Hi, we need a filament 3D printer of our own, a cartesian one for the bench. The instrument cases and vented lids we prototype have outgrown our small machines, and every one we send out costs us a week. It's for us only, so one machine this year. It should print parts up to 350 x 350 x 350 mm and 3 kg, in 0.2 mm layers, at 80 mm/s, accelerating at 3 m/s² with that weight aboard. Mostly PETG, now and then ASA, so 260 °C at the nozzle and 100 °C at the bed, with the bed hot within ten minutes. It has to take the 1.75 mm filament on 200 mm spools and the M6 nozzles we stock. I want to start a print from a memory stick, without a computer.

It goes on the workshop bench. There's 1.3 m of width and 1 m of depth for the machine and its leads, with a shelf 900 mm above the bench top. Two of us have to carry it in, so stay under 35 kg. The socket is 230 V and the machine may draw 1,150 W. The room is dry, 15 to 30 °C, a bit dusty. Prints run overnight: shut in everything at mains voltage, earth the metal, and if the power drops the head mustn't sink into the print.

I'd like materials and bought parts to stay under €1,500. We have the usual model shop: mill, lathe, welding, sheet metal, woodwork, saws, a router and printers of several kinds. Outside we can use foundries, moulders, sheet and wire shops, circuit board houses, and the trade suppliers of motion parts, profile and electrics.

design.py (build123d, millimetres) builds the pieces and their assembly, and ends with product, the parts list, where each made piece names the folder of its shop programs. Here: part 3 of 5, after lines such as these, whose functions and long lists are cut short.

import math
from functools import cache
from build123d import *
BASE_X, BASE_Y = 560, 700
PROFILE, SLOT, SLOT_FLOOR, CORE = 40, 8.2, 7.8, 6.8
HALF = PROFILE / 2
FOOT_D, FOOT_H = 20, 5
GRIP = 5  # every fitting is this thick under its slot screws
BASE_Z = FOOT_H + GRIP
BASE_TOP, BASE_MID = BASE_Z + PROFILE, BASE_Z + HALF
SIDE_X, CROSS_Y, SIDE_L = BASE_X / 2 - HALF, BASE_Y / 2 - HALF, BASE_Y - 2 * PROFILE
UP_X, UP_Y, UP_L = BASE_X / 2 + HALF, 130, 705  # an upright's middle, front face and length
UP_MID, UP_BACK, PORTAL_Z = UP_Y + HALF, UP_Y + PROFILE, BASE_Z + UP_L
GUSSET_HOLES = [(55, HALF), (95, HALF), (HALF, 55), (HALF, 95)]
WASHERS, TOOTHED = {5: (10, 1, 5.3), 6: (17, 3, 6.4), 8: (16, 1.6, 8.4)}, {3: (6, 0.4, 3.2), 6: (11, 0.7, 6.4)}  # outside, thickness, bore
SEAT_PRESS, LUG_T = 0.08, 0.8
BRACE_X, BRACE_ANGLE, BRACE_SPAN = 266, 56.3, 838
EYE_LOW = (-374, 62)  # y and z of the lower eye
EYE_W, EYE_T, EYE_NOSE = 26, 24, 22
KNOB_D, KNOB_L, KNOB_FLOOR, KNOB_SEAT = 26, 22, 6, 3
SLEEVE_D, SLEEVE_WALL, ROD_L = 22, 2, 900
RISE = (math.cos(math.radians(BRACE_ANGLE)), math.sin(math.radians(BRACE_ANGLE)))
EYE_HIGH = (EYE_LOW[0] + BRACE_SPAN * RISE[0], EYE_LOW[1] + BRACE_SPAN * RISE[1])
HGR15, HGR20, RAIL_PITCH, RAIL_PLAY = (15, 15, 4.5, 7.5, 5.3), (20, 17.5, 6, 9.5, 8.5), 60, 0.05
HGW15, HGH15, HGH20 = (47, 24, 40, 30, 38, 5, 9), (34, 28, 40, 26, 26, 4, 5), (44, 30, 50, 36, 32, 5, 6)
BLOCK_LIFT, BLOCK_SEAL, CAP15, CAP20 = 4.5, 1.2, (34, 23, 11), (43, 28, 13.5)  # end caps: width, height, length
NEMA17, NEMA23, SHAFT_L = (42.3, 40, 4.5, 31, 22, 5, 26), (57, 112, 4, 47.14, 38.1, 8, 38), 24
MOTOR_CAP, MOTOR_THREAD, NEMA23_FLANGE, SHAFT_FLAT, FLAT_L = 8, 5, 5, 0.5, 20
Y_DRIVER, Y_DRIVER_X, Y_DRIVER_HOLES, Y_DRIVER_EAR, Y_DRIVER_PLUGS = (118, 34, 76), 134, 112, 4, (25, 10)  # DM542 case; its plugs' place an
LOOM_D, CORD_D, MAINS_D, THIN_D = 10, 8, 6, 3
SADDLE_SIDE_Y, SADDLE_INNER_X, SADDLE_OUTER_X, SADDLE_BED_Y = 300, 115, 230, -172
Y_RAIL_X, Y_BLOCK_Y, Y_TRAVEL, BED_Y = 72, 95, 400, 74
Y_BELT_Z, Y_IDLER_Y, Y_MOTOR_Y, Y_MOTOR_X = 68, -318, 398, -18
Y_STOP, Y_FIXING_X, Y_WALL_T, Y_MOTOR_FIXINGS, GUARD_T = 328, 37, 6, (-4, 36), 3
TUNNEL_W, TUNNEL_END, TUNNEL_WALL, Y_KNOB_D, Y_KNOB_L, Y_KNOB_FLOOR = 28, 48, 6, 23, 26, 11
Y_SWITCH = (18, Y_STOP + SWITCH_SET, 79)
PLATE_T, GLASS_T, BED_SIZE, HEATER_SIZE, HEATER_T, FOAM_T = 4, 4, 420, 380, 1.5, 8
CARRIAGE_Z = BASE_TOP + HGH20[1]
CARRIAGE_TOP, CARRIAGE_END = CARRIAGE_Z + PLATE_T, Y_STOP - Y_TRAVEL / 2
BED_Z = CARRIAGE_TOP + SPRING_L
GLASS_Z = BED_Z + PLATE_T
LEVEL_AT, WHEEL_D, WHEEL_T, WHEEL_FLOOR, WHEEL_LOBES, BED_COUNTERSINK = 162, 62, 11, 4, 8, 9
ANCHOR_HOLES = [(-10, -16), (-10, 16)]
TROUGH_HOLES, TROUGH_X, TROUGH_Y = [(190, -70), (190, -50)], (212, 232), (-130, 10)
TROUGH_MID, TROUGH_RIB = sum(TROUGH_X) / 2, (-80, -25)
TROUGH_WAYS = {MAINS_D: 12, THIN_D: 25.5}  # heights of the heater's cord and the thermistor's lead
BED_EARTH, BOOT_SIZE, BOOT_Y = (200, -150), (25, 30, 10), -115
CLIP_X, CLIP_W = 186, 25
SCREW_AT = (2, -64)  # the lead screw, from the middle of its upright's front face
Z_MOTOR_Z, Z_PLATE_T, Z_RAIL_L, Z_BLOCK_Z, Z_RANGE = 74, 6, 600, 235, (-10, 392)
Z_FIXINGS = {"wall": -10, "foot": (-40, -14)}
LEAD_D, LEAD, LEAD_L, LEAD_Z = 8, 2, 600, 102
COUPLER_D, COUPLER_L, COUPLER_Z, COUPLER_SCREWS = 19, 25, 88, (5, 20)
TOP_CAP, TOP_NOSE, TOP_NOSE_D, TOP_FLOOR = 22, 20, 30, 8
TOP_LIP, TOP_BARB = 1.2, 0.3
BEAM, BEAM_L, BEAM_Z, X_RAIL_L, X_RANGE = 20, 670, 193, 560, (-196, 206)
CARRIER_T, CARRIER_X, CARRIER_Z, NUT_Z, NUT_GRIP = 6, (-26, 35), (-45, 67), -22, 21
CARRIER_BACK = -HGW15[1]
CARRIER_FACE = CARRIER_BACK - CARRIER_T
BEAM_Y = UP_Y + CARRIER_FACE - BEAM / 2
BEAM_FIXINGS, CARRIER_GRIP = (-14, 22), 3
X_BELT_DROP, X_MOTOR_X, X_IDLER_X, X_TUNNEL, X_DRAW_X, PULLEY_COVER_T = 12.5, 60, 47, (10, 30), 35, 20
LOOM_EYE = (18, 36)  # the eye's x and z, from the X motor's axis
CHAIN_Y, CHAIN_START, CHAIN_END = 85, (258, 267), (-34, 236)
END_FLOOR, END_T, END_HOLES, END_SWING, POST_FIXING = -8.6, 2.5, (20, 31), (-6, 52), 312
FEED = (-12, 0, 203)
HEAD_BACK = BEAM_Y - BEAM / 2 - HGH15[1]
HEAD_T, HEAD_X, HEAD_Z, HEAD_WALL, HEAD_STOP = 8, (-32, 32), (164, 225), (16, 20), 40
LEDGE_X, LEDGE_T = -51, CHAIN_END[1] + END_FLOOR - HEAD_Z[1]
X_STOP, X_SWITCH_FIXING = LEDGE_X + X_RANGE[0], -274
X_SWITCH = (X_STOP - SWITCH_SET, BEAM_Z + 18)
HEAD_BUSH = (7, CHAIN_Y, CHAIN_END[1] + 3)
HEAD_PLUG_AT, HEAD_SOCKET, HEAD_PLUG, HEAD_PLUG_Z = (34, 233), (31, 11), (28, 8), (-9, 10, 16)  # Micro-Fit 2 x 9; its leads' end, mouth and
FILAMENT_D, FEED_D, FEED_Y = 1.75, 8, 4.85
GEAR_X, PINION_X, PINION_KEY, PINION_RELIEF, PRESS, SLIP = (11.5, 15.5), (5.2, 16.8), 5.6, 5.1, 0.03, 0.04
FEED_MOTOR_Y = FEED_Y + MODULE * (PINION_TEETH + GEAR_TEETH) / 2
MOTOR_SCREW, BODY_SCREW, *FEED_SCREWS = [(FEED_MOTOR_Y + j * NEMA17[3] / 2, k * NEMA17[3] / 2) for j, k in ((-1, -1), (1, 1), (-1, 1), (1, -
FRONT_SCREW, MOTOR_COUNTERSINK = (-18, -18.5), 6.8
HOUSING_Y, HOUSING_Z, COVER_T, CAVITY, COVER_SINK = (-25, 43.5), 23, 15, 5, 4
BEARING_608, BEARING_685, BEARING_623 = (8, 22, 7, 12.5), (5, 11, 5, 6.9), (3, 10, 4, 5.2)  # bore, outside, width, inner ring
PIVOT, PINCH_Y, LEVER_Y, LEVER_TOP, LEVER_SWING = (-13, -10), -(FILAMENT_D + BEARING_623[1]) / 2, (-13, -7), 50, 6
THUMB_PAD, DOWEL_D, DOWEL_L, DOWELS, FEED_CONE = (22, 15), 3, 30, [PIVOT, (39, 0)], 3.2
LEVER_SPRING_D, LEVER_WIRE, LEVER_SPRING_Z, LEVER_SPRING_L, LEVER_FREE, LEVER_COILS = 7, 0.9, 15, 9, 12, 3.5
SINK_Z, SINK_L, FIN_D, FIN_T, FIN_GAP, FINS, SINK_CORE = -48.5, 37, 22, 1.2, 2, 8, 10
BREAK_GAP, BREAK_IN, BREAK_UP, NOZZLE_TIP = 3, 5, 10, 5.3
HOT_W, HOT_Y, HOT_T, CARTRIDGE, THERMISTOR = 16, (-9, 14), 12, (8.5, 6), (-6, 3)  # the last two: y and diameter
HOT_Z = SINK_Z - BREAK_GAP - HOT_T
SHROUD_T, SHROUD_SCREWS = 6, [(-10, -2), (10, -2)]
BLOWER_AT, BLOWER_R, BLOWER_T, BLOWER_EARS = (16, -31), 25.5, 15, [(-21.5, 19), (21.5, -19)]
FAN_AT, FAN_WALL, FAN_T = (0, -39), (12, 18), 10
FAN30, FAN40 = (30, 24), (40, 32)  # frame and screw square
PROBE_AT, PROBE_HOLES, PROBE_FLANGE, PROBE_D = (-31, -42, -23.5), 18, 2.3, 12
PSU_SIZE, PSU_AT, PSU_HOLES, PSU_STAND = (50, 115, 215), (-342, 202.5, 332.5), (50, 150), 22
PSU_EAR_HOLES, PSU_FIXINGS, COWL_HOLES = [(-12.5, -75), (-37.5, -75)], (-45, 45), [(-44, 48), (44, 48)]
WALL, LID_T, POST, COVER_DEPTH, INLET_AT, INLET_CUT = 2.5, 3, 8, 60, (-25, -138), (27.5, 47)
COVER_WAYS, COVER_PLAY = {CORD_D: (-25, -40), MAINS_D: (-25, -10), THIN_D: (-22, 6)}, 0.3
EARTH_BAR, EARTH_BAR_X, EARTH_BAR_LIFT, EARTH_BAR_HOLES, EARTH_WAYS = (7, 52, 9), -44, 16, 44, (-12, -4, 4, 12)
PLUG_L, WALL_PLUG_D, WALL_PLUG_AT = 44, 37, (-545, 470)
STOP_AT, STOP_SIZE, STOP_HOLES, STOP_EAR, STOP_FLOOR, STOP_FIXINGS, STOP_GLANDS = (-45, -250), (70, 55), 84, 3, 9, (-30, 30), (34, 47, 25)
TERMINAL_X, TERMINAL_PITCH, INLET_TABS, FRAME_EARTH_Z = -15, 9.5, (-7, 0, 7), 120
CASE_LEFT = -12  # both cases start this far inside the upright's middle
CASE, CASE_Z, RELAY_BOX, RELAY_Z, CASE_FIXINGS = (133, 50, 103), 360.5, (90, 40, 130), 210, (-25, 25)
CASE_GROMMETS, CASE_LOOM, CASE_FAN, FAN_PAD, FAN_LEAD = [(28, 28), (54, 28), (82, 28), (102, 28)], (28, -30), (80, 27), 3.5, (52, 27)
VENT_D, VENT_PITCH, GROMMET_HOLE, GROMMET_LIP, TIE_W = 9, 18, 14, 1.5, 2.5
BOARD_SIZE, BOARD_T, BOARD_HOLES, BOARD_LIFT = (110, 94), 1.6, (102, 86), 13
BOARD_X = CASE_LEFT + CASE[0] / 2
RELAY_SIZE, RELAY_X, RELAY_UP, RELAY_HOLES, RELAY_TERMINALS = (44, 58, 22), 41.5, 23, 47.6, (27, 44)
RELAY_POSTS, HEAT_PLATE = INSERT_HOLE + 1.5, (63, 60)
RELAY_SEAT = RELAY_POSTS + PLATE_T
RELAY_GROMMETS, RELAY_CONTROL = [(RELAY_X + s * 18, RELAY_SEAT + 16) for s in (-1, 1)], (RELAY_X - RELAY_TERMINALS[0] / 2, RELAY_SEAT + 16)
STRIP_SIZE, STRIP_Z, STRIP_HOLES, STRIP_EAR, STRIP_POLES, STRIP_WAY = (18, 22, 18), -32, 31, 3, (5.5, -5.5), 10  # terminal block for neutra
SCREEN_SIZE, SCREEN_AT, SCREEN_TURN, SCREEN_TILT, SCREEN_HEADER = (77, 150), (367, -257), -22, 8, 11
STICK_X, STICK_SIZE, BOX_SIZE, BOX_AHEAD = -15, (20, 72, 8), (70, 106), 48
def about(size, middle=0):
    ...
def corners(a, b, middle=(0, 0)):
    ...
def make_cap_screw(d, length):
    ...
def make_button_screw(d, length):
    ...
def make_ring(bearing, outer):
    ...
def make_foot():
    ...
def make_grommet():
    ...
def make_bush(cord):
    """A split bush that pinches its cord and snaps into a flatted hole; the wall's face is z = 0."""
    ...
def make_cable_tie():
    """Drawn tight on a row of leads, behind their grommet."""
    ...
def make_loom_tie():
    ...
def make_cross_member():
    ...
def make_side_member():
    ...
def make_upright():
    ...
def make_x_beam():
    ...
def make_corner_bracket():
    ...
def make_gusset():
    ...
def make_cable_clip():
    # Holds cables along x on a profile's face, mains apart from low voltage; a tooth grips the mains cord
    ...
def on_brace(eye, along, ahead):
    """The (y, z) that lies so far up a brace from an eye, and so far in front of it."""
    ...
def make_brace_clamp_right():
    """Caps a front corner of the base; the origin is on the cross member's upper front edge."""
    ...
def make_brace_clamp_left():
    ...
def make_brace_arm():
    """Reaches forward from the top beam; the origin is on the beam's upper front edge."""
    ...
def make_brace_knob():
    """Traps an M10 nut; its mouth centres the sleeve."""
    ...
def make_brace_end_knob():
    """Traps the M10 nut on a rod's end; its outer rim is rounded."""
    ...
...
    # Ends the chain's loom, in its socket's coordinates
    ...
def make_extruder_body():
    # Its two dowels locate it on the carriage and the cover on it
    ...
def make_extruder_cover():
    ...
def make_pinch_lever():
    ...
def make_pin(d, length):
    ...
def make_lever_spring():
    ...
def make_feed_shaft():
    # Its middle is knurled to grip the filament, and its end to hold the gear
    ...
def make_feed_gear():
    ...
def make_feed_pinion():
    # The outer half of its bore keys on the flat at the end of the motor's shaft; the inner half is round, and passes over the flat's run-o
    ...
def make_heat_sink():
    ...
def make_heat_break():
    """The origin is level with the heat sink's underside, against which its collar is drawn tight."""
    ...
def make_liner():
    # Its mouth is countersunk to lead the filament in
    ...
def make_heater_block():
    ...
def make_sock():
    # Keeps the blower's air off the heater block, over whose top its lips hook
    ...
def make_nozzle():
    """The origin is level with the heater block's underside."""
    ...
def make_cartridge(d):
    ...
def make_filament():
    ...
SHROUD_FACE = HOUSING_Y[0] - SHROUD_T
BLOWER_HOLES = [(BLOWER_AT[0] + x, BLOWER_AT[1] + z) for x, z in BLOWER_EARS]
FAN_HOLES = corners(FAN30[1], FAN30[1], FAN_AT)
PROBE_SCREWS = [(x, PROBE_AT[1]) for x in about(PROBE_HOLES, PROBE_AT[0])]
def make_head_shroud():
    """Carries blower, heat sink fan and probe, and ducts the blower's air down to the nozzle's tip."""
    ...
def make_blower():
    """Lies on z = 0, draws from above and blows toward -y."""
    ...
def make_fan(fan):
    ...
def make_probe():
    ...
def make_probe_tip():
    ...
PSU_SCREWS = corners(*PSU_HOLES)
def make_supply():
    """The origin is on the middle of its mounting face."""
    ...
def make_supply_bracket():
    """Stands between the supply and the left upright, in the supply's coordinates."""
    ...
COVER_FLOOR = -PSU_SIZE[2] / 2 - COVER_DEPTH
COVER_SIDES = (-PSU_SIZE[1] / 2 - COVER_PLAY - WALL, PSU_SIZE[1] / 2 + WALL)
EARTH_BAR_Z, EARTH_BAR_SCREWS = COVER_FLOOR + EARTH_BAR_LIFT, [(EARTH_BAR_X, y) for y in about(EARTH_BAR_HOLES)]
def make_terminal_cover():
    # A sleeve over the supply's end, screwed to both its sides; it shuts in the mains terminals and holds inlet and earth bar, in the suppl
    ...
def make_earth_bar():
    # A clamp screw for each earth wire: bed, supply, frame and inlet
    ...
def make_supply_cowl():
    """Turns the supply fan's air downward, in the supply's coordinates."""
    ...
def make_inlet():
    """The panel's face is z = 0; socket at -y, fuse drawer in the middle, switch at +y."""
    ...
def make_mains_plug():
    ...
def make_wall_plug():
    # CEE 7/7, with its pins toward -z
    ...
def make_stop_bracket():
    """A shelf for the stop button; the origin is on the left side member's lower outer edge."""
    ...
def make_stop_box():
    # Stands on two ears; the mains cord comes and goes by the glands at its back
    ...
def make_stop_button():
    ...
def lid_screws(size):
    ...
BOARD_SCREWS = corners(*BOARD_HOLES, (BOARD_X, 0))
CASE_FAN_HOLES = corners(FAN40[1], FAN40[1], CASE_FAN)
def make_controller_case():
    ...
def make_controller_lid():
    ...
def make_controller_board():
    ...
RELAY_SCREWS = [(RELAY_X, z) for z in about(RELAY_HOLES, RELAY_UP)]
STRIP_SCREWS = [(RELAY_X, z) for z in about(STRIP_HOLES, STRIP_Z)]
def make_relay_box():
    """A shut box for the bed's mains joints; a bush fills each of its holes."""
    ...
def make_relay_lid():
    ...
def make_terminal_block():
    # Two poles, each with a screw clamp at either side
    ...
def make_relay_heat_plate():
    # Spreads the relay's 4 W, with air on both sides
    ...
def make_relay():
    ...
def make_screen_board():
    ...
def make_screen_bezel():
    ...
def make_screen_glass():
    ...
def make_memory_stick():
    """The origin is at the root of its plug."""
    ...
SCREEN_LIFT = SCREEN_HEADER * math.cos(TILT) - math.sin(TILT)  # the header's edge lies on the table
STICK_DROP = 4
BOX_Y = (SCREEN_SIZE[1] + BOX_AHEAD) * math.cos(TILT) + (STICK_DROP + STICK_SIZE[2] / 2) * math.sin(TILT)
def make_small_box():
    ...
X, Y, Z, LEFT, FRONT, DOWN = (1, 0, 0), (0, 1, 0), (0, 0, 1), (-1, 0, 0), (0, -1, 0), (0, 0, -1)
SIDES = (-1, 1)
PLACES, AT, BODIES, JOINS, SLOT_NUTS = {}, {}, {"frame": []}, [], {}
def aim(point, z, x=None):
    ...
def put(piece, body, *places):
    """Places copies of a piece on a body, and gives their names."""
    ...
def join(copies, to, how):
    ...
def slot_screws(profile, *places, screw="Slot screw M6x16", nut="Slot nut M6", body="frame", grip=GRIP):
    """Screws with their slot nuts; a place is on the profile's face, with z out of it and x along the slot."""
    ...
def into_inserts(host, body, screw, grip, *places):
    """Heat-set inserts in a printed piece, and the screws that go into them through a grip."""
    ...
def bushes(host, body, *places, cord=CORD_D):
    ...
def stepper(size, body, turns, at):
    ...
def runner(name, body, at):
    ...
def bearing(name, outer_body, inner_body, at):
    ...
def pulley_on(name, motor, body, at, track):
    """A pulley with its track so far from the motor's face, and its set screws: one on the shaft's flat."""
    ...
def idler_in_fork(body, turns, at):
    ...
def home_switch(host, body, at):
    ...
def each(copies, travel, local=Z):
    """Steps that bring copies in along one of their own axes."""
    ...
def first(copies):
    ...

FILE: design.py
def cable(d, finish, *way):
    """The way lists bodies, each followed by its points; a point may end in its heading, else the cable sweeps through it."""
    stations = []
    for item in way:
        if isinstance(item, str):
            body = item
        else:
            stations.append((body, Vector(item[:3]), item[3:]))
    through = []
    for k, (body, point, given) in enumerate(stations):
        before, after = point - stations[max(k - 1, 0)][1], stations[min(k + 1, len(stations) - 1)][1] - point
        sweep = before / before.length ** 2 + after / after.length ** 2 if before.length and after.length else before + after
        through.append([body, [round(v, 2) for v in point], [round(v, 3) for v in (Vector(given[0]) if given else sweep).normalized()]])
    return {"d": d, "finish": finish, "through": through}


def fork_steps(name, mouth, aside, fork, idler, axle, lock, nut):
    """The fork goes into its tunnel's mouth from the side, and then takes its idler."""
    def hooked(copies, depth):
        return {"put": copies, "path": [[depth * v for v in mouth], [30 * v for v in aside]]}

    return [{"group": name, "steps": first(fork) + each(nut, 20, X)}, hooked([f"@{name}"], 15), hooked(idler, 16.5)] + each(axle, 30) + each(lock, 15)


if __name__ == "__main__":
    # Base and portal
    side = dict(zip(SIDES, put("Side member", "frame", *[aim((s * SIDE_X, -SIDE_L / 2, BASE_MID), Y, X) for s in SIDES])))
    cross_at = [(t * CROSS_Y, BASE_MID) for t in SIDES] + [(UP_MID, PORTAL_Z - HALF)]
    front_cross, rear_cross, top_beam = put("Cross member", "frame", *[aim((-BASE_X / 2, y, z), X, Y) for y, z in cross_at])
    cross = {-1: front_cross, 1: rear_cross}
    upright = dict(zip(SIDES, put("Upright", "frame", *[Pos(s * UP_X, UP_MID, BASE_Z) for s in SIDES])))

    def corner_bracket(corner, a, b, under_a, under_b, slot_b=None):
        """A cast bracket with its legs along a and b, on those two profiles."""
        at = aim(corner, Vector(a).cross(Vector(b)), a)
        return put("Corner bracket", "frame", at), (slot_screws(under_a, aim(Vector(corner) + Vector(a) * HALF, b, slot_b or a)) + slot_screws(under_b, aim(Vector(corner) + Vector(b) * HALF, a, b)))

    def gusset(corner, a, b, out, under_a, under_b):
        at = aim(corner, out, a if Vector(a).cross(Vector(b)).dot(Vector(out)) > 0 else b)
        screws = [slot_screws(under_a if u > v else under_b, aim(Vector(corner) + Vector(a) * u + Vector(b) * v, out, a if u > v else b))[0] for u, v in GUSSET_HOLES]
        return put("Gusset", "frame", at), screws

    def parts(sets, k):
        return [copy for one in sets for copy in one[k]]

    quarters = [(s, t) for s in SIDES for t in SIDES]
    base_brackets = [corner_bracket((s * (SIDE_X - HALF), t * SIDE_L / 2, BASE_MID), (-s, 0, 0), (0, -t, 0), cross[t], side[s]) for s, t in quarters]
    base_gussets = [gusset((s * BASE_X / 2, t * BASE_Y / 2, BASE_Z), (-s, 0, 0), (0, -t, 0), DOWN, cross[t], side[s]) for s, t in quarters]
    feet = [join(put("Foot", "frame", Pos(s * SIDE_X, t * CROSS_Y, FOOT_H)), g[0][0], "glue")[0] for (s, t), g in zip(quarters, base_gussets)]
    upright_bolts = [slot_screws(side[s], aim((s * BASE_X / 2, UP_MID, BASE_MID), (s, 0, 0), Y), screw="Bolt M6x50", grip=PROFILE + WASHERS[6][1])[0] for s in SIDES]
    upright_washers = put("Washer M6", "frame", *[aim((s * (UP_X + HALF), UP_MID, BASE_MID), (s, 0, 0)) for s in SIDES])
    heel_brackets = [corner_bracket((s * BASE_X / 2, UP_BACK, BASE_MID), (s, 0, 0), Y, upright[s], side[s], Z) for s in SIDES]
    top_brackets = [corner_bracket((s * BASE_X / 2, UP_MID, PORTAL_Z - PROFILE), (-s, 0, 0), DOWN, top_beam, upright[s]) for s in SIDES]
    top_gussets = [gusset((s * (UP_X + HALF), UP_BACK, PORTAL_Z), (-s, 0, 0), DOWN, Y, top_beam, upright[s]) for s in SIDES]

    def cable_clip(profile, point, out, along, slot):
        return put("Cable clip", "frame", aim(point, out, along)), slot_screws(profile, aim(point, out, slot))

    side_clips = [cable_clip(side[s], (s * SIDE_X, SADDLE_SIDE_Y, BASE_TOP), Z, X, Y) for s in SIDES]
    inner_clips = [cable_clip(rear_cross, (s * SADDLE_INNER_X, CROSS_Y - HALF, BASE_MID), FRONT, X, X) for s in SIDES]
    outer_clip = cable_clip(rear_cross, (SADDLE_OUTER_X, CROSS_Y + HALF, BASE_MID), Y, LEFT, X)
    bed_clip = cable_clip(side[1], (SIDE_X, SADDLE_BED_Y, BASE_Z), DOWN, X, Y)  # anchors the bed's rolling loop
    cable_clips = [*side_clips, *inner_clips, outer_clip, bed_clip]

    # Braces
    rise = (0, *RISE)
    clamps = [put(f"Brace clamp {hand}", "frame", Pos(s * BRACE_X, -BASE_Y / 2, BASE_TOP))[0] for s, hand in zip(SIDES, ("left", "right"))]
    clamp_screws = slot_screws(front_cross, *[at for s in SIDES for at in (aim((s * BRACE_X, -CROSS_Y, BASE_TOP), Z, X), aim((s * BRACE_X, -BASE_Y / 2, BASE_MID), FRONT, X))])
    arms = put("Brace arm", "frame", *[Pos(s * BRACE_X, UP_Y, PORTAL_Z) for s in SIDES])
    arm_screws = slot_screws(top_beam, *[at for s in SIDES for at in (aim((s * BRACE_X, UP_MID, PORTAL_Z), Z, X), aim((s * BRACE_X, UP_Y, PORTAL_Z - HALF), FRONT, X))])
    knobs, knob_nuts, sleeves, rods = {}, {}, {}, {}
    for s in SIDES:
        seats = [aim((s * BRACE_X, *on_brace(eye, up * EYE_T / 2, 0)), Vector(rise) * up, X) for eye in (EYE_LOW, EYE_HIGH) for up in (-1, 1)]
        knobs[s] = [put(name, "frame", at)[0] for name, at in zip(("Brace end knob", "Brace knob", "Brace knob", "Brace end knob"), seats)]
        knob_nuts[s] = put("Nut M10", "frame", *[at * Pos(0, 0, KNOB_FLOOR) for at in seats])
        sleeves[s] = put("Brace sleeve", "frame", seats[1] * Pos(0, 0, KNOB_L - KNOB_SEAT))
        rods[s] = put("Brace rod", "frame", aim((s * BRACE_X, *on_brace(EYE_LOW, (BRACE_SPAN + ROD_L) / 2, 0)), rise, X))

    # Y axis
    y_rails = put("Y rail", "frame", *[aim((s * Y_RAIL_X, 0, BASE_TOP), Z, Y) for s in SIDES])
    y_rail_screws = [slot_screws(cross[t], aim((s * Y_RAIL_X, t * CROSS_Y, BASE_TOP), Z, X), screw="Screw M5x20", nut="Slot nut M5", grip=HGR20[1] - HGR20[4])[0] for s, t in quarters]
    plugs = [join(put("Rail plug", "frame", Pos(s * Y_RAIL_X, y, BASE_TOP + HGR20[1])), rail, "press")[0] for s, rail in zip(SIDES, y_rails) for y in rail_holes(BASE_Y)]
    y_blocks = [runner("Y block", "bed", aim((x, BED_Y + y, BASE_TOP), Z, Y)) for x, y in Y_BLOCKS]
    y_bracket = put("Y motor bracket", "frame", Pos(0, CROSS_Y, BASE_TOP))
    y_bracket_screws = slot_screws(rear_cross, *[aim((x, CROSS_Y, BASE_TOP), Z, X) for x in Y_MOTOR_FIXINGS], aim((Y_MOTOR_FIXINGS[1], BASE_Y / 2, BASE_MID), Y, X))
    y_motor_at = aim((Y_MOTOR_X, Y_MOTOR_Y, Y_BELT_Z), X, DOWN)
    y_motor = stepper("NEMA 23", "frame", "y rotor", y_motor_at)
    y_motor_screws = put("Screw M4x20", "frame", *[y_motor_at * aim((u, v, -NEMA23_FLANGE), DOWN) for u, v in corners(NEMA23[3], NEMA23[3])])
    y_motor_nuts = put("Lock nut M4", "frame", *[y_motor_at * Pos(u, v, Y_WALL_T + GUARD_T * (v > 0)) for u, v in corners(NEMA23[3], NEMA23[3])])
    y_driver_at = aim((Y_DRIVER_X, BASE_Y / 2, BASE_MID), Y, X)
    y_driver = put("Y driver", "frame", y_driver_at)
    y_driver_screws = slot_screws(rear_cross, *[y_driver_at * Pos(x, 0, 0) for x in about(Y_DRIVER_HOLES)], screw="Screw M4x14", nut="Slot nut M4", grip=Y_DRIVER_EAR)
    y_guard = put("Y pulley guard", "frame", Pos(Y_MOTOR_X + Y_WALL_T, Y_MOTOR_Y, Y_BELT_Z))
    y_pulley, y_set_screws = pulley_on("Y pulley", NEMA23, "y rotor", y_motor_at, -Y_MOTOR_X)
    y_switch = home_switch(y_bracket[0], "frame", aim(Y_SWITCH, Z, LEFT))
    tensioner = put("Y tensioner", "frame", Pos(0, -CROSS_Y, BASE_TOP))
    tensioner_screws = slot_screws(front_cross, *[aim((s * Y_FIXING_X, -CROSS_Y, BASE_TOP), Z, X) for s in SIDES])

    y_fork = idler_in_fork("frame", "y idler", aim((0, Y_IDLER_Y, Y_BELT_Z), X, FRONT))
    y_knob_at = aim((0, Y_IDLER_Y - TUNNEL_END - TUNNEL_WALL, Y_BELT_Z), FRONT, X)
    # Draw screws, forks, brace knobs and levelling wheels are set by hand and hold by their threads; drawn fixed as set
    y_knob, y_draw = put("Tension knob", "frame", y_knob_at), put("Draw bolt M5x50", "frame", y_knob_at * Pos(0, 0, Y_KNOB_FLOOR))
    y_belt = put("Y belt", "frame", aim((0, Y_MOTOR_Y, Y_BELT_Z), X, FRONT))

    # Bed
    def on_bed(x, y, z, way=Z):
        return aim((x, BED_Y + y, z), way, X)

    carriage = put("Bed carriage", "bed", on_bed(0, 0, CARRIAGE_Z))
    carriage_washers = put("Washer M5", "bed", *[on_bed(x, y, CARRIAGE_TOP) for x, y in CARRIAGE_HOLES])
    carriage_screws = put("Screw M5x10", "bed", *[on_bed(x, y, CARRIAGE_TOP + WASHERS[5][1]) for x, y in CARRIAGE_HOLES])
    anchor = put("Y belt anchor", "bed", on_bed(0, 0, CARRIAGE_Z))
    anchor_inserts, anchor_screws = into_inserts(anchor[0], "bed", "Screw M3x10", PLATE_T, *[on_bed(x, y, CARRIAGE_Z) for x, y in ANCHOR_HOLES])
    trough = put("Cable trough", "bed", on_bed(0, 0, CARRIAGE_TOP))
    trough_screws = put("Screw M3x8", "bed", *[on_bed(x, y, CARRIAGE_TOP + 4) for x, y in TROUGH_HOLES])
    trough_bushes = [bushes(trough[0], "bed", on_bed(TROUGH_MID, TROUGH_Y[1], CARRIAGE_TOP + z, Y), cord=cord)[0] for cord, z in TROUGH_WAYS.items()]
    bed_springs = join(put("Bed spring", "bed", *[on_bed(x, y, CARRIAGE_TOP) for x, y in LEVELS]), carriage[0], "rests")  # squeezed between carriage and plate
    bed_plate = put("Bed plate", "bed", on_bed(0, 0, BED_Z))
    heater = join(put("Bed heater", "bed", on_bed(0, 0, BED_Z)), bed_plate[0], "glue")
    foam = join(put("Bed insulation", "bed", on_bed(0, 0, BED_Z - HEATER_T)), heater[0], "glue")
    bed_earth_at, tooth = aim((BED_EARTH[0], BED_Y + BED_EARTH[1], BED_Z), DOWN, Y), TOOTHED[3][1]
    bed_lug = put("Earth lug M3", "bed", bed_earth_at * Pos(0, 0, tooth))
    bed_earth_washers = put("Toothed washer M3", "bed", bed_earth_at, bed_earth_at * Pos(0, 0, tooth + LUG_T))
    bed_earth_screw = put("Earth screw M3x5", "bed", bed_earth_at * Pos(0, 0, 2 * tooth + LUG_T))
    bed_screws = put("Bed screw M4x60", "bed", *[on_bed(x, y, GLASS_Z) for x, y in LEVELS])
    bed_nuts = put("Nut M4", "bed", *[on_bed(x, y, BED_Z, DOWN) for x, y in LEVELS])
    wheels = put("Levelling wheel", "bed", *[on_bed(x, y, CARRIAGE_Z) for x, y in LEVELS])
    wheel_nuts = put("Nut M4", "bed", *[on_bed(x, y, CARRIAGE_Z - WHEEL_FLOOR, DOWN) for x, y in LEVELS])
    glass = join(put("Glass", "bed", on_bed(0, 0, GLASS_Z)), bed_plate[0], "rests")
    clip = put("Glass clip", "bed", on_bed(CLIP_X, -BED_SIZE / 2, GLASS_Z))
    join(clip, bed_plate[0], "clamp")  # it grips glass and plate together
    workpiece = join(put("Workpiece", "bed", on_bed(0, 0, GLASS_Z + GLASS_T)), glass[0], "rests")  # its first layer sticks to the glass

    # Z axis, on both sides
    z_brackets, z_bracket_screws, z_motors, z_motor_screws, couplers, coupler_screws, z_rails, z_rail_screws = [], [], [], [], [], [], [], []
    z_blocks, lead_screws, top_blocks, top_bearings, top_screws, carriers, carrier_screws, lead_nuts, lead_nut_screws, lead_at = [], [], [], [], [], [], [], [], [], {}
    for s, hand in zip(SIDES, ("left", "right")):
        x, y, turns = s * (UP_X + SCREW_AT[0]), UP_Y + SCREW_AT[1], f"z screw {hand}"
        lead_at[hand], motor_at = (x, y, Z_MOTOR_Z), aim((x, y, Z_MOTOR_Z), Z, (s, 0, 0))
        z_brackets += put(f"Z motor bracket {hand}", "frame", Pos(s * UP_X, UP_Y, BASE_TOP))
        z_bracket_screws += slot_screws(upright[s], aim((s * UP_X, UP_Y, BASE_TOP + Z_FIXINGS["wall"]), FRONT, Z))
        z_bracket_screws += slot_screws(side[s], aim((s * (UP_X + Z_FIXINGS["foot"][0]), UP_Y + Z_FIXINGS["foot"][1], BASE_TOP), Z, Y))
        z_motors.append(stepper("NEMA 17", "frame", turns, motor_at))
        z_motor_screws += put("Screw M3x10", "frame", *[motor_at * Pos(u, v, Z_PLATE_T) for u, v in X_MOTOR_HOLES])
        coupler_at = motor_at * Pos(0, 0, COUPLER_Z - Z_MOTOR_Z)
        couplers += put("Coupler", turns, coupler_at)
        coupler_screws.append(put("Set screw M4x5", turns, *[coupler_at * aim((r + 5, 0, z), X) for r, z in zip((NEMA17[5] / 2 - SHAFT_FLAT, LEAD_D / 2), COUPLER_SCREWS)]))
        rail_z = PORTAL_Z - TOP_NOSE - Z_RAIL_L / 2
        z_rails += put("Z rail", "frame", aim((s * UP_X, UP_Y, rail_z), FRONT, Z))
        z_rail_screws += slot_screws(upright[s], *[aim((s * UP_X, UP_Y, rail_z + z), FRONT, Z) for z in rail_holes(Z_RAIL_L)[::3]], screw="Screw M4x20", nut="Slot nut M4", grip=HGR15[1] - HGR15[4])
        z_blocks.append(runner("Z block", "beam", aim((s * UP_X, UP_Y, Z_BLOCK_Z), FRONT, Z)))
        lead_screws += put("Lead screw", turns, Pos(x, y, LEAD_Z))
        top_blocks += put(f"Top block {hand}", "frame", Pos(s * UP_X, UP_Y, PORTAL_Z))
        top_bearings.append(bearing("Bearing 608", "frame", turns, Pos(x, y, PORTAL_Z - TOP_NOSE + TOP_LIP)))
        join(top_bearings[-1][:1], top_blocks[-1], "snap")
        join(top_bearings[-1][1:], lead_screws[-1], "press")  # a push fit, free to slide along the screw; the balls keep the ring
        top_screws += put("Screw M8x25", "frame", Pos(s * UP_X, UP_MID, PORTAL_Z + TOP_FLOOR + WASHERS[8][1]))
        carriers += put(f"Carrier {hand}", "beam", Pos(s * UP_X, UP_Y, BEAM_Z))
        carrier_screws += put("Button screw M5x10", "beam", *[aim((s * UP_X + u, UP_Y + CARRIER_BACK - CARRIER_GRIP, BEAM_Z + v), FRONT) for u, v in CARRIER_HOLES])
        lead_nuts += put("Lead nut", "beam", Pos(x, y, BEAM_Z + NUT_Z))
        lead_nut_screws += put("Screw M3x25", "beam", *[aim((x + u, y, BEAM_Z + NUT_Z - NUT_GRIP), DOWN) for u, _ in NUT_HOLES])
    top_washers = put("Washer M8", "frame", *[Pos(s * UP_X, UP_MID, PORTAL_Z + TOP_FLOOR) for s in SIDES])

    # X axis
    x_beam = put("X beam", "beam", aim((-BEAM_L / 2, BEAM_Y, BEAM_Z), X, Y))

    def beam_screws(*places, screw="Button screw M5x10", nut="Beam nut M5", grip=GRIP):
        return slot_screws(x_beam[0], *places, screw=screw, nut=nut, body="beam", grip=grip)

    beam_top, rail_at, belt_z = BEAM_Z + BEAM / 2, aim((0, BEAM_Y - BEAM / 2, BEAM_Z), FRONT, X), BEAM_Z - X_BELT_DROP
    beam_fixings = beam_screws(*[aim((s * (UP_X + u), BEAM_Y + BEAM / 2, BEAM_Z), Y, X) for s in SIDES for u in BEAM_FIXINGS])
    x_rail = put("X rail", "beam", rail_at)
    x_rail_screws = beam_screws(*[rail_at * Pos(x, 0, 0) for x in rail_holes(X_RAIL_L)[1::2]], screw="Screw M4x14", nut="Beam nut M4", grip=HGR15[1] - HGR15[4])
    x_block = runner("X block", "head", rail_at)
    x_motor_at = aim((UP_X + X_MOTOR_X, UP_Y + CARRIER_BACK, belt_z), FRONT, X)
    x_motor = stepper("NEMA 17", "beam", "x rotor", x_motor_at)
    x_pulley, x_set_screws = pulley_on("X pulley", NEMA17, "x rotor", x_motor_at, CARRIER_T + BEAM / 2)
    pulley_cover = put("Pulley cover", "beam", Pos(UP_X + X_MOTOR_X, UP_Y + CARRIER_FACE, belt_z))
    x_motor_screws = put("Screw M3x10", "beam", *[x_motor_at * Pos(u, v, CARRIER_T) for u, v in X_MOTOR_HOLES[1:3]])
    pulley_cover_screws = put("Screw M3x30", "beam", *[x_motor_at * Pos(u, v, CARRIER_T + PULLEY_COVER_T) for u, v in X_MOTOR_HOLES[::3]])
    beam_bush = bushes(pulley_cover[0], "beam", aim((UP_X + X_MOTOR_X + LOOM_EYE[0], BEAM_Y, belt_z + LOOM_EYE[1]), X, Y))
    x_idler_at = (-UP_X - X_IDLER_X, BEAM_Y, belt_z)
    x_fork = idler_in_fork("beam", "x idler", aim(x_idler_at, FRONT, LEFT))
    x_draw = put("Screw M5x20", "beam", aim((x_idler_at[0] - X_DRAW_X, BEAM_Y, belt_z), LEFT))
    x_belt = put("X belt", "beam", aim((UP_X + X_MOTOR_X, BEAM_Y, belt_z), FRONT, LEFT))
    x_switch_bracket = put("X switch bracket", "beam", Pos(0, BEAM_Y, beam_top))
    x_switch = home_switch(x_switch_bracket[0], "beam", aim((X_SWITCH[0], BEAM_Y, X_SWITCH[1]), Z, FRONT))
    x_switch_screw, post_screw = (beam_screws(aim((x, BEAM_Y, beam_top), Z, X)) for x in (X_SWITCH_FIXING, POST_FIXING))
    post = put("Chain post", "beam", Pos(0, BEAM_Y, beam_top))

    # Head
    def on_head(x, y, z, way=Z, along=None):
        return aim((FEED[0] + x, FEED[1] + y, FEED[2] + z), way, along)

    feed_at = Pos(FEED)
    head_carriage = put("Head carriage", "head", Pos(0, 0, 0))
    head_screws = put("Screw M4x8", "head", *[aim((x, HEAD_BACK - HEAD_T / 2, z), FRONT) for x, z in HEAD_HOLES])
    head_bush = bushes(head_carriage[0], "head", aim(HEAD_BUSH, X, Y))
    head_plug_at = aim((HEAD_PLUG_AT[0], HEAD_BACK - HEAD_T, HEAD_PLUG_AT[1]), Y, X)
    head_socket = join(put("Head socket", "head", head_plug_at), head_carriage[0], "snap")
    head_plug = join(put("Head plug", "head", head_plug_at), head_socket[0], "press")  # plugged in and latched
    loom_bend = Pos(HEAD_BUSH[0] + 2, HEAD_BACK - HEAD_T + HEAD_PLUG_Z[2], 0)  # the loom turns a quarter about this point, from bush to plug
    loom_r, loom_fall = CHAIN_Y - loom_bend.position.Y, HEAD_BUSH[2] - HEAD_PLUG_AT[1]
    loom_ties = put("Loom tie", "head", *[loom_bend * Rot(0, 0, a) * Pos(loom_r, 0, HEAD_PLUG_AT[1] + loom_fall * k) * Rot(104, 0, 0) * Rot(0, 0, 60) for a, k in ((57, 0.7), (33, 0.3))])
    feed_motor = stepper("NEMA 17", "head", "feed rotor", on_head(HEAD_WALL[1], FEED_MOTOR_Y, 0, LEFT, Z))
    feed_motor_screw = put("Sunk screw M3x8", "head", on_head(HEAD_WALL[0], *MOTOR_SCREW, LEFT))
    pinion = put("Feed pinion", "feed rotor", on_head(PINION_X[0], FEED_MOTOR_Y, 0, X, Y))
    body, cover = put("Extruder body", "head", feed_at), put("Extruder cover", "head", feed_at)
    shaft = put("Feed shaft", "feed wheel", on_head(0, FEED_Y, 0, X, Y))
    gear = join(put("Feed gear", "feed wheel", on_head(GEAR_X[0], FEED_Y, 0, X, Y)), shaft[0], "press")
    feed_bearings = [bearing("Bearing 685", "head", "feed wheel", on_head(s * CAVITY, FEED_Y, 0, (s, 0, 0))) for s in SIDES]
    for rings, seat in zip(feed_bearings, cover + body):
        join(rings[:1], seat, "press")
    lever = put("Pinch lever", "lever", feed_at)
    roller = bearing("Bearing 623", "pinch roller", "lever", on_head(-BEARING_623[2] / 2, PINCH_Y, 0, X))
    roller_pin = join(put("Pinch pin", "lever", on_head(-4, PINCH_Y, 0, X)), lever[0], "press")
    spring_seat = on_head(0, LEVER_Y[0] - LEVER_SPRING_L, LEVER_SPRING_Z, Y)
    lever_spring = put("Lever spring", "head", spring_seat)
    dowels = join(put("Dowel 3x30", "head", *[on_head(HEAD_WALL[1] - 0.5 - DOWEL_L, y, z, X) for y, z in DOWELS]), body[0], "press")
    body_screw = put("Screw M3x20", "head", on_head(COVER_SINK, *BODY_SCREW, LEFT))
    front_insert, front_screw = into_inserts(body[0], "head", "Screw M3x16", COVER_T - COVER_SINK, on_head(0, *FRONT_SCREW, LEFT))
    feed_screws = put("Screw M3x35", "head", *[on_head(COVER_SINK - COVER_T, y, z, LEFT) for y, z in FEED_SCREWS])
    sink, heat_break = put("Heat sink", "head", on_head(0, 0, SINK_Z)), put("Heat break", "head", on_head(0, 0, SINK_Z))
    liner = put("Hot end liner", "head", on_head(0, 0, SINK_Z + BREAK_UP))
    hot_block, nozzle = put("Heater block", "head", feed_at * Pos(0, 0, HOT_Z)), put("Nozzle", "head", on_head(0, 0, HOT_Z))
    sock = join(put("Silicone sock", "head", feed_at * Pos(0, 0, HOT_Z)), hot_block[0], "snap")
    cartridges = [put(name, "head", on_head(0, y, HOT_Z + HOT_T / 2, X))[0] for name, (y, d) in (("Cartridge heater", CARTRIDGE), ("Thermistor", THERMISTOR))]
    cartridge_screws = put("Set screw M3x4", "head", *[on_head(0, y, HOT_Z + (HOT_T - d) / 2 - 4, DOWN) for y, d in (CARTRIDGE, THERMISTOR)])
    filament = join(put("Filament", "head", feed_at), nozzle[0], "rests")  # the feed wheel drives it down, and it melts in the nozzle; drawn as a still rod
    shroud = put("Head shroud", "head", feed_at)
    shroud_fixings = [into_inserts(host, "head", "Screw M3x10", SHROUD_T, on_head(x, HOUSING_Y[0], z, FRONT)) for host, (x, z) in zip(cover + body, SHROUD_SCREWS)]
    blower = put("Part blower", "head", on_head(BLOWER_AT[0], SHROUD_FACE, BLOWER_AT[1], FRONT, X))
    blower_inserts, blower_screws = into_inserts(shroud[0], "head", "Screw M3x20", BLOWER_T, *[on_head(x, SHROUD_FACE, z, FRONT) for x, z in BLOWER_HOLES])
    sink_fan = put("Heat sink fan", "head", on_head(FAN_WALL[1], *FAN_AT, X, Y))
    sink_fan_inserts, sink_fan_screws = into_inserts(shroud[0], "head", "Screw M3x16", FAN_T, *[on_head(FAN_WALL[1], y, z, X) for y, z in FAN_HOLES[::3]])
    probe = put("Bed probe", "head", feed_at * Pos(PROBE_AT)) + put("Bed probe tip", "head", feed_at * Pos(PROBE_AT))
    probe_inserts, probe_screws = into_inserts(shroud[0], "head", "Screw M3x8", PROBE_FLANGE, *[on_head(x, y, PROBE_AT[2], DOWN) for x, y in PROBE_SCREWS])

    # Drag chain
    headings = chain_shape(0)
    pivots = chain_pivots(headings)
    chain = put("Chain fixed end", "beam", Pos(CHAIN_START[0], CHAIN_Y, CHAIN_START[1])) + put("Chain moving end", "head", Pos(CHAIN_END[0], CHAIN_Y, CHAIN_END[1]))
    chain += [put("Chain link", f"link {k + 1}", Pos(x, CHAIN_Y, z) * Rot(0, -a, 0))[0] for k, ((x, z), a) in enumerate(zip(pivots, headings))]
    ledge = put("Chain ledge", "head", Pos(0, 0, 0))
    chain_fixings = [into_inserts(post[0], "beam", "Screw M3x8", END_T, *[Pos(CHAIN_START[0] + u, CHAIN_Y, CHAIN_START[1] + END_FLOOR) for u in END_HOLES]),
                     into_inserts(head_carriage[0], "head", "Screw M3x10", LEDGE_T + END_T, *[Pos(x, y, HEAD_Z[1]) for x, y in CHAIN_END_HOLES])]

    # Supply
    psu_at = Pos(PSU_AT)
    psu_bracket, psu, terminal_cover, cowl = (put(name, "frame", psu_at) for name in ("Supply bracket", "Power supply", "Terminal cover", "Supply cowl"))
    psu_bracket_screws = slot_screws(upright[-1], *[aim((-UP_X - HALF, UP_MID, PSU_AT[2] + z), LEFT, Z) for z in PSU_FIXINGS])
    psu_screws = put("Screw M4x8", "frame", *[psu_at * aim((4, y, z), X) for y, z in PSU_SCREWS])
    cover_screws = put("Screw M4x8", "frame", *[psu_at * aim((x, y, z), (0, s, 0)) for s, y in zip(SIDES, COVER_SIDES) for x, z in PSU_EAR_HOLES])
    cowl_screws = put("Screw M3x8", "frame", *[psu_at * aim((-PSU_SIZE[0] - 4, y, z), LEFT) for y, z in COWL_HOLES])
    inlet_at = psu_at * aim((INLET_AT[0], COVER_SIDES[1], INLET_AT[1]), Y, LEFT)
    inlet = join(put("Mains inlet", "frame", inlet_at), terminal_cover[0], "snap")
    mains_plug = join(put("Mains plug", "frame", inlet_at * Pos(0, -13, 0)), inlet[0], "press")  # plugged in
    wall_plug = put("Wall plug", "frame", aim((*WALL_PLUG_AT, WALL_PLUG_D / 2), FRONT, X))
    stop_bracket = put("Stop bracket", "frame", Pos(-BASE_X / 2, STOP_AT[1], BASE_Z))
    stop_bracket_screws = slot_screws(side[-1], *[aim((-BASE_X / 2, STOP_AT[1] + y, BASE_MID), LEFT, Y) for y in STOP_FIXINGS])
    stop_at = Pos(STOP_AT[0] - BASE_X / 2, STOP_AT[1], BASE_Z + STOP_FLOOR)
    stop_button = put("Stop box", "frame", stop_at) + put("Stop button", "frame", stop_at * Pos(0, 0, STOP_SIZE[1]))
    stop_inserts, stop_screws = into_inserts(stop_bracket[0], "frame", "Screw M3x8", STOP_EAR, *[stop_at * Pos(0, y, 0) for y in about(STOP_HOLES)])
    cover_grommets = [bushes(terminal_cover[0], "frame", psu_at * aim((x, y, COVER_FLOOR), DOWN, X), cord=cord)[0] for cord, (x, y) in COVER_WAYS.items()]
    earth_bar = put("Earth bar", "frame", psu_at * Pos(EARTH_BAR_X, 0, EARTH_BAR_Z))
    earth_bar_inserts, earth_bar_screws = into_inserts(terminal_cover[0], "frame", "Screw M3x14", EARTH_BAR[2], *[psu_at * Pos(x, y, EARTH_BAR_Z) for x, y in EARTH_BAR_SCREWS])
    frame_earth_at = aim((-UP_X, UP_BACK, FRAME_EARTH_Z), Y, DOWN)
    frame_earth_washer, frame_lug = put("Toothed washer M6", "frame", frame_earth_at), put("Earth lug M6", "frame", frame_earth_at * Pos(0, 0, TOOTHED[6][1]))
    frame_earth_screw = slot_screws(upright[-1], frame_earth_at, screw="Earth screw M6x12", grip=TOOTHED[6][1] + LUG_T)

    # Controller and bed relay
    case_at, relay_at = Pos(UP_X, UP_BACK, CASE_Z), Pos(UP_X, UP_BACK, RELAY_Z)
    case, relay_box = put("Controller case", "frame", case_at), put("Relay box", "frame", relay_at)
    case_screws = slot_screws(upright[1], *[at * aim((0, 0, z), Y, Z) for at in (case_at, relay_at) for z in CASE_FIXINGS])
    lids = put("Controller lid", "frame", case_at * Pos(0, CASE[1], 0)) + put("Relay lid", "frame", relay_at * Pos(0, RELAY_BOX[1], 0))
    lid_fixings = [into_inserts(host, "frame", "Screw M3x8", LID_T, *[at * aim((x, size[1], z), Y) for x, z in lid_screws(size)]) for host, at, size in ((case[0], case_at, CASE), (relay_box[0], relay_at, RELAY_BOX))]
    board_at = case_at * aim((BOARD_X, BOARD_LIFT, 0), Y, LEFT)
    board = put("Controller board", "frame", board_at)
    board_inserts, board_screws = into_inserts(case[0], "frame", "Screw M3x8", BOARD_T, *[case_at * aim((x, BOARD_LIFT, z), Y) for x, z in BOARD_SCREWS])
    case_fan = put("Case fan", "frame", case_at * Pos(*CASE_FAN, CASE[2] / 2 + FAN_PAD))
    case_fan_inserts, case_fan_screws = into_inserts(case[0], "frame", "Screw M3x16", FAN_T, *[case_at * Pos(x, y, CASE[2] / 2 + FAN_PAD) for x, y in CASE_FAN_HOLES])
    case_ways = [case_at * aim((x, y, -CASE[2] / 2), DOWN, X) for x, y in CASE_GROMMETS]
    case_grommets = (join(put("Grommet", "frame", *case_ways[:3]), case[0], "snap") + bushes(case[0], "frame", case_ways[3])
                     + bushes(case[0], "frame", case_at * aim((CASE_LEFT + CASE[0], *CASE_LOOM), X, Y), cord=LOOM_D))
    ties = put("Cable tie", "frame", *[at * Pos(0, 0, -WALL - GROMMET_LIP - TIE_W) for at in case_ways[:3]])
    relay_grommets = (bushes(relay_box[0], "frame", *[relay_at * aim((x, y, -RELAY_BOX[2] / 2), DOWN, X) for x, y in RELAY_GROMMETS], cord=MAINS_D)
                      + bushes(relay_box[0], "frame", relay_at * Pos(*RELAY_CONTROL, RELAY_BOX[2] / 2), cord=THIN_D))
    heat_plate = put("Relay heat plate", "frame", relay_at * aim((RELAY_X, RELAY_POSTS, RELAY_UP), Y, LEFT))
    relay = put("Bed relay", "frame", relay_at * aim((RELAY_X, RELAY_SEAT, RELAY_UP), Y, LEFT))
    strip = put("Terminal block", "frame", relay_at * aim((RELAY_X, RELAY_POSTS, STRIP_Z), Y, LEFT))
    strip_inserts, strip_screws = into_inserts(relay_box[0], "frame", "Screw M3x8", STRIP_EAR, *[relay_at * aim((x, RELAY_POSTS, z), Y) for x, z in STRIP_SCREWS])
    relay_inserts, relay_screws = into_inserts(relay_box[0], "frame", "Screw M3x14", PLATE_T + 4, *[relay_at * aim((x, RELAY_POSTS, z), Y) for x, z in RELAY_SCREWS])

    # Screen, memory stick and box, on the table
    table_at = Pos(*SCREEN_AT, 0) * Rot(0, 0, SCREEN_TURN)
    screen_at = table_at * Pos(0, 0, SCREEN_LIFT) * Rot(SCREEN_TILT, 0, 0)
    screen = [put(name, "frame", screen_at)[0] for name in ("Screen board", "Screen bezel", "Screen glass")]
    stick = join(put("Memory stick", "frame", screen_at * Pos(STICK_X, SCREEN_SIZE[1], -STICK_DROP)), screen[0], "press")  # plugged in
    small_box = put("Small box", "frame", table_at * Pos(STICK_X - 3, BOX_Y, 0))

    assembly = Compound(children=[
        *[at * make_side_member() for at in PLACES["Side member"]],  # Side member
        *[at * make_cross_member() for at in PLACES["Cross member"]],  # Cross member
        *[at * make_upright() for at in PLACES["Upright"]],  # Upright
        *[at * make_corner_bracket() for at in PLACES["Corner bracket"]],  # Corner bracket
        *[at * make_gusset() for at in PLACES["Gusset"]],  # Gusset
        *[at * make_foot() for at in PLACES["Foot"]],  # Foot
        *[at * make_cable_clip() for at in PLACES["Cable clip"]],  # Cable clip
        *[at * make_brace_clamp_left() for at in PLACES["Brace clamp left"]],  # Brace clamp left
        *[at * make_brace_clamp_right() for at in PLACES["Brace clamp right"]],  # Brace clamp right
        *[at * make_brace_arm() for at in PLACES["Brace arm"]],  # Brace arm
        *[at * make_brace_knob() for at in PLACES["Brace knob"]],  # Brace knob
        *[at * make_brace_end_knob() for at in PLACES["Brace end knob"]],  # Brace end knob
        *[at * make_brace_sleeve() for at in PLACES["Brace sleeve"]],  # Brace sleeve
        *[at * make_brace_rod() for at in PLACES["Brace rod"]],  # Brace rod
        *[at * make_top_block_left() for at in PLACES["Top block left"]],  # Top block left
        *[at * make_top_block_right() for at in PLACES["Top block right"]],  # Top block right
        *[at * make_rail(HGR20, BASE_Y) for at in PLACES["Y rail"]],  # Y rail
        *[at * make_rail_plug() for at in PLACES["Rail plug"]],  # Rail plug
        *[at * make_block(HGR20, HGH20) for at in PLACES["Y block"]],  # Y block
        *[at * make_block_seals(HGR20, HGH20, CAP20) for at in PLACES["Y block seals"]],  # Y block seals

        *[at * make_y_motor_bracket() for at in PLACES["Y motor bracket"]],  # Y motor bracket
        *[at * make_motor_front(NEMA23) for at in PLACES["NEMA 23 front cap"]],  # NEMA 23 front cap
        *[at * make_motor_stator(NEMA23) for at in PLACES["NEMA 23 stator"]],  # NEMA 23 stator
        *[at * make_motor_rear(NEMA23) for at in PLACES["NEMA 23 rear cap"]],  # NEMA 23 rear cap
        *[at * make_motor_rotor(NEMA23) for at in PLACES["NEMA 23 rotor"]],  # NEMA 23 rotor
        *[at * make_y_driver() for at in PLACES["Y driver"]],  # Y driver
        *[at * make_motor_front(NEMA17) for at in PLACES["NEMA 17 front cap"]],  # NEMA 17 front cap
        *[at * make_motor_stator(NEMA17) for at in PLACES["NEMA 17 stator"]],  # NEMA 17 stator
        *[at * make_motor_rear(NEMA17) for at in PLACES["NEMA 17 rear cap"]],  # NEMA 17 rear cap
        *[at * make_motor_rotor(NEMA17) for at in PLACES["NEMA 17 rotor"]],  # NEMA 17 rotor
        *[at * make_pulley(NEMA23[5]) for at in PLACES["Y pulley"]],  # Y pulley
        *[at * make_y_pulley_guard() for at in PLACES["Y pulley guard"]],  # Y pulley guard
        *[at * make_y_tensioner() for at in PLACES["Y tensioner"]],  # Y tensioner
        *[at * make_tension_knob() for at in PLACES["Tension knob"]],  # Tension knob
        *[at * make_idler_fork() for at in PLACES["Idler fork"]],  # Idler fork
        *[at * make_idler() for at in PLACES["Idler"]],  # Idler
        *[at * make_idler_race() for at in PLACES["Idler race"]],  # Idler race
        *[at * make_belt(Y_MOTOR_Y - Y_IDLER_Y) for at in PLACES["Y belt"]],  # Y belt
        *[at * make_switch() for at in PLACES["Home switch"]],  # Home switch
        *[at * make_switch_lever() for at in PLACES["Home switch lever"]],  # Home switch lever
        *[at * make_bed_carriage() for at in PLACES["Bed carriage"]],  # Bed carriage
        *[at * make_y_belt_anchor() for at in PLACES["Y belt anchor"]],  # Y belt anchor
        *[at * make_cable_trough() for at in PLACES["Cable trough"]],  # Cable trough
        *[at * make_bed_spring() for at in PLACES["Bed spring"]],  # Bed spring
        *[at * make_bed_plate() for at in PLACES["Bed plate"]],  # Bed plate
        *[at * make_bed_heater() for at in PLACES["Bed heater"]],  # Bed heater
        *[at * make_bed_insulation() for at in PLACES["Bed insulation"]],  # Bed insulation
        *[at * make_levelling_wheel() for at in PLACES["Levelling wheel"]],  # Levelling wheel
        *[at * make_glass() for at in PLACES["Glass"]],  # Glass
        *[at * make_glass_clip() for at in PLACES["Glass clip"]],  # Glass clip
        *[at * make_workpiece() for at in PLACES["Workpiece"]],  # Workpiece
        *[at * make_z_motor_bracket_left() for at in PLACES["Z motor bracket left"]],  # Z motor bracket left
        *[at * make_z_motor_bracket_right() for at in PLACES["Z motor bracket right"]],  # Z motor bracket right
        *[at * make_coupler() for at in PLACES["Coupler"]],  # Coupler
        *[at * make_lead_screw() for at in PLACES["Lead screw"]],  # Lead screw
        *[at * make_lead_nut() for at in PLACES["Lead nut"]],  # Lead nut
        *[at * make_rail(HGR15, Z_RAIL_L) for at in PLACES["Z rail"]],  # Z rail
        *[at * make_block(HGR15, HGW15) for at in PLACES["Z block"]],  # Z block
        *[at * make_block_seals(HGR15, HGW15, CAP15) for at in PLACES["Z block seals"]],  # Z block seals
        *[at * make_carrier_left() for at in PLACES["Carrier left"]],  # Carrier left
        *[at * make_carrier_right() for at in PLACES["Carrier right"]],  # Carrier right
        *[at * make_x_beam() for at in PLACES["X beam"]],  # X beam
        *[at * make_rail(HGR15, X_RAIL_L) for at in PLACES["X rail"]],  # X rail
        *[at * make_block(HGR15, HGH15) for at in PLACES["X block"]],  # X block
        *[at * make_block_seals(HGR15, HGH15, CAP15) for at in PLACES["X block seals"]],  # X block seals
        *[at * make_pulley(NEMA17[5]) for at in PLACES["X pulley"]],  # X pulley
        *[at * make_belt(2 * UP_X + X_MOTOR_X + X_IDLER_X) for at in PLACES["X belt"]],  # X belt
        *[at * make_pulley_cover() for at in PLACES["Pulley cover"]],  # Pulley cover
        *[at * make_x_switch_bracket() for at in PLACES["X switch bracket"]],  # X switch bracket
        *[at * make_chain_post() for at in PLACES["Chain post"]],  # Chain post
        *[at * make_chain_link() for at in PLACES["Chain link"]],  # Chain link
        *[at * make_chain_end(False) for at in PLACES["Chain fixed end"]],  # Chain fixed end
        *[at * make_chain_end(True) for at in PLACES["Chain moving end"]],  # Chain moving end
        *[at * make_head_carriage() for at in PLACES["Head carriage"]],  # Head carriage
        *[at * make_chain_ledge() for at in PLACES["Chain ledge"]],  # Chain ledge
        *[at * make_head_socket() for at in PLACES["Head socket"]],  # Head socket
        *[at * make_head_plug() for at in PLACES["Head plug"]],  # Head plug
        *[at * make_extruder_body() for at in PLACES["Extruder body"]],  # Extruder body
        *[at * make_extruder_cover() for at in PLACES["Extruder cover"]],  # Extruder cover
        *[at * make_feed_pinion() for at in PLACES["Feed pinion"]],  # Feed pinion
        *[at * make_feed_gear() for at in PLACES["Feed gear"]],  # Feed gear
        *[at * make_feed_shaft() for at in PLACES["Feed shaft"]],  # Feed shaft
        *[at * make_pinch_lever() for at in PLACES["Pinch lever"]],  # Pinch lever
        *[at * make_pin(BEARING_623[0], 8) for at in PLACES["Pinch pin"]],  # Pinch pin
        *[at * make_pin(DOWEL_D, DOWEL_L) for at in PLACES["Dowel 3x30"]],  # Dowel 3x30
        *[at * make_lever_spring() for at in PLACES["Lever spring"]],  # Lever spring
        *[at * make_heat_sink() for at in PLACES["Heat sink"]],  # Heat sink
        *[at * make_heat_break() for at in PLACES["Heat break"]],  # Heat break
        *[at * make_liner() for at in PLACES["Hot end liner"]],  # Hot end liner
        *[at * make_heater_block() for at in PLACES["Heater block"]],  # Heater block
        *[at * make_sock() for at in PLACES["Silicone sock"]],  # Silicone sock
        *[at * make_nozzle() for at in PLACES["Nozzle"]],  # Nozzle
        *[at * make_cartridge(CARTRIDGE[1]) for at in PLACES["Cartridge heater"]],  # Cartridge heater
        *[at * make_cartridge(THERMISTOR[1]) for at in PLACES["Thermistor"]],  # Thermistor
        *[at * make_filament() for at in PLACES["Filament"]],  # Filament
        *[at * make_head_shroud() for at in PLACES["Head shroud"]],  # Head shroud
        *[at * make_blower() for at in PLACES["Part blower"]],  # Part blower
        *[at * make_fan(FAN30) for at in PLACES["Heat sink fan"]],  # Heat sink fan
        *[at * make_probe() for at in PLACES["Bed probe"]],  # Bed probe
        *[at * make_probe_tip() for at in PLACES["Bed probe tip"]],  # Bed probe tip
        *[at * make_supply() for at in PLACES["Power supply"]],  # Power supply
        *[at * make_supply_bracket() for at in PLACES["Supply bracket"]],  # Supply bracket
        *[at * make_terminal_cover() for at in PLACES["Terminal cover"]],  # Terminal cover
        *[at * make_earth_bar() for at in PLACES["Earth bar"]],  # Earth bar
        *[at * make_supply_cowl() for at in PLACES["Supply cowl"]],  # Supply cowl
        *[at * make_inlet() for at in PLACES["Mains inlet"]],  # Mains inlet
        *[at * make_mains_plug() for at in PLACES["Mains plug"]],  # Mains plug
        *[at * make_wall_plug() for at in PLACES["Wall plug"]],  # Wall plug
        *[at * make_stop_bracket() for at in PLACES["Stop bracket"]],  # Stop bracket
        *[at * make_stop_box() for at in PLACES["Stop box"]],  # Stop box
        *[at * make_stop_button() for at in PLACES["Stop button"]],  # Stop button
        *[at * make_grommet() for at in PLACES["Grommet"]],  # Grommet
        *[at * make_bush(THIN_D) for at in PLACES["Strain relief 3"]],  # Strain relief 3
        *[at * make_bush(MAINS_D) for at in PLACES["Strain relief 6"]],  # Strain relief 6
        *[at * make_bush(CORD_D) for at in PLACES["Strain relief 8"]],  # Strain relief 8
        *[at * make_bush(LOOM_D) for at in PLACES["Strain relief 10"]],  # Strain relief 10
        *[at * make_cable_tie() for at in PLACES["Cable tie"]],  # Cable tie
        *[at * make_loom_tie() for at in PLACES["Loom tie"]],  # Loom tie
        *[at * make_controller_case() for at in PLACES["Controller case"]],  # Controller case
        *[at * make_controller_lid() for at in PLACES["Controller lid"]],  # Controller lid
        *[at * make_controller_board() for at in PLACES["Controller board"]],  # Controller board
        *[at * make_fan(FAN40) for at in PLACES["Case fan"]],  # Case fan
        *[at * make_relay_box() for at in PLACES["Relay box"]],  # Relay box
        *[at * make_relay_lid() for at in PLACES["Relay lid"]],  # Relay lid
        *[at * make_relay_heat_plate() for at in PLACES["Relay heat plate"]],  # Relay heat plate
        *[at * make_relay() for at in PLACES["Bed relay"]],  # Bed relay
        *[at * make_terminal_block() for at in PLACES["Terminal block"]],  # Terminal block
        *[at * make_screen_board() for at in PLACES["Screen board"]],  # Screen board
        *[at * make_screen_bezel() for at in PLACES["Screen bezel"]],  # Screen bezel
        *[at * make_screen_glass() for at in PLACES["Screen glass"]],  # Screen glass
        *[at * make_memory_stick() for at in PLACES["Memory stick"]],  # Memory stick
        *[at * make_small_box() for at in PLACES["Small box"]],  # Small box
        *[at * make_ring(BEARING_608, True) for at in PLACES["Bearing 608 outer ring"]],  # Bearing 608 outer ring
        *[at * make_ring(BEARING_608, False) for at in PLACES["Bearing 608 inner ring"]],  # Bearing 608 inner ring
        *[at * make_ring(BEARING_685, True) for at in PLACES["Bearing 685 outer ring"]],  # Bearing 685 outer ring
        *[at * make_ring(BEARING_685, False) for at in PLACES["Bearing 685 inner ring"]],  # Bearing 685 inner ring
        *[at * make_ring(BEARING_623, True) for at in PLACES["Bearing 623 outer ring"]],  # Bearing 623 outer ring
        *[at * make_ring(BEARING_623, False) for at in PLACES["Bearing 623 inner ring"]],  # Bearing 623 inner ring
        *[at * make_cap_screw(2, 10) for at in PLACES["Screw M2x10"]],  # Screw M2x10
        *[at * make_cap_screw(3, 8) for at in PLACES["Screw M3x8"]],  # Screw M3x8
        *[at * make_cap_screw(3, 10) for at in PLACES["Screw M3x10"]],  # Screw M3x10
        *[at * make_cap_screw(3, 14) for at in PLACES["Screw M3x14"]],  # Screw M3x14
        *[at * make_cap_screw(3, 16) for at in PLACES["Screw M3x16"]],  # Screw M3x16
        *[at * make_cap_screw(3, 20) for at in PLACES["Screw M3x20"]],  # Screw M3x20
        *[at * make_cap_screw(3, 25) for at in PLACES["Screw M3x25"]],  # Screw M3x25
        *[at * make_cap_screw(3, 30) for at in PLACES["Screw M3x30"]],  # Screw M3x30
        *[at * make_cap_screw(3, 35) for at in PLACES["Screw M3x35"]],  # Screw M3x35
        *[at * make_cap_screw(4, 8) for at in PLACES["Screw M4x8"]],  # Screw M4x8
        *[at * make_cap_screw(4, 14) for at in PLACES["Screw M4x14"]],  # Screw M4x14
        *[at * make_cap_screw(4, 20) for at in PLACES["Screw M4x20"]],  # Screw M4x20
        *[at * make_cap_screw(5, 10) for at in PLACES["Screw M5x10"]],  # Screw M5x10
        *[at * make_cap_screw(5, 20) for at in PLACES["Screw M5x20"]],  # Screw M5x20
        *[at * make_cap_screw(8, 25) for at in PLACES["Screw M8x25"]],  # Screw M8x25
        *[at * make_button_screw(6, 16) for at in PLACES["Slot screw M6x16"]],  # Slot screw M6x16
        *[at * make_button_screw(6, 50) for at in PLACES["Bolt M6x50"]],  # Bolt M6x50
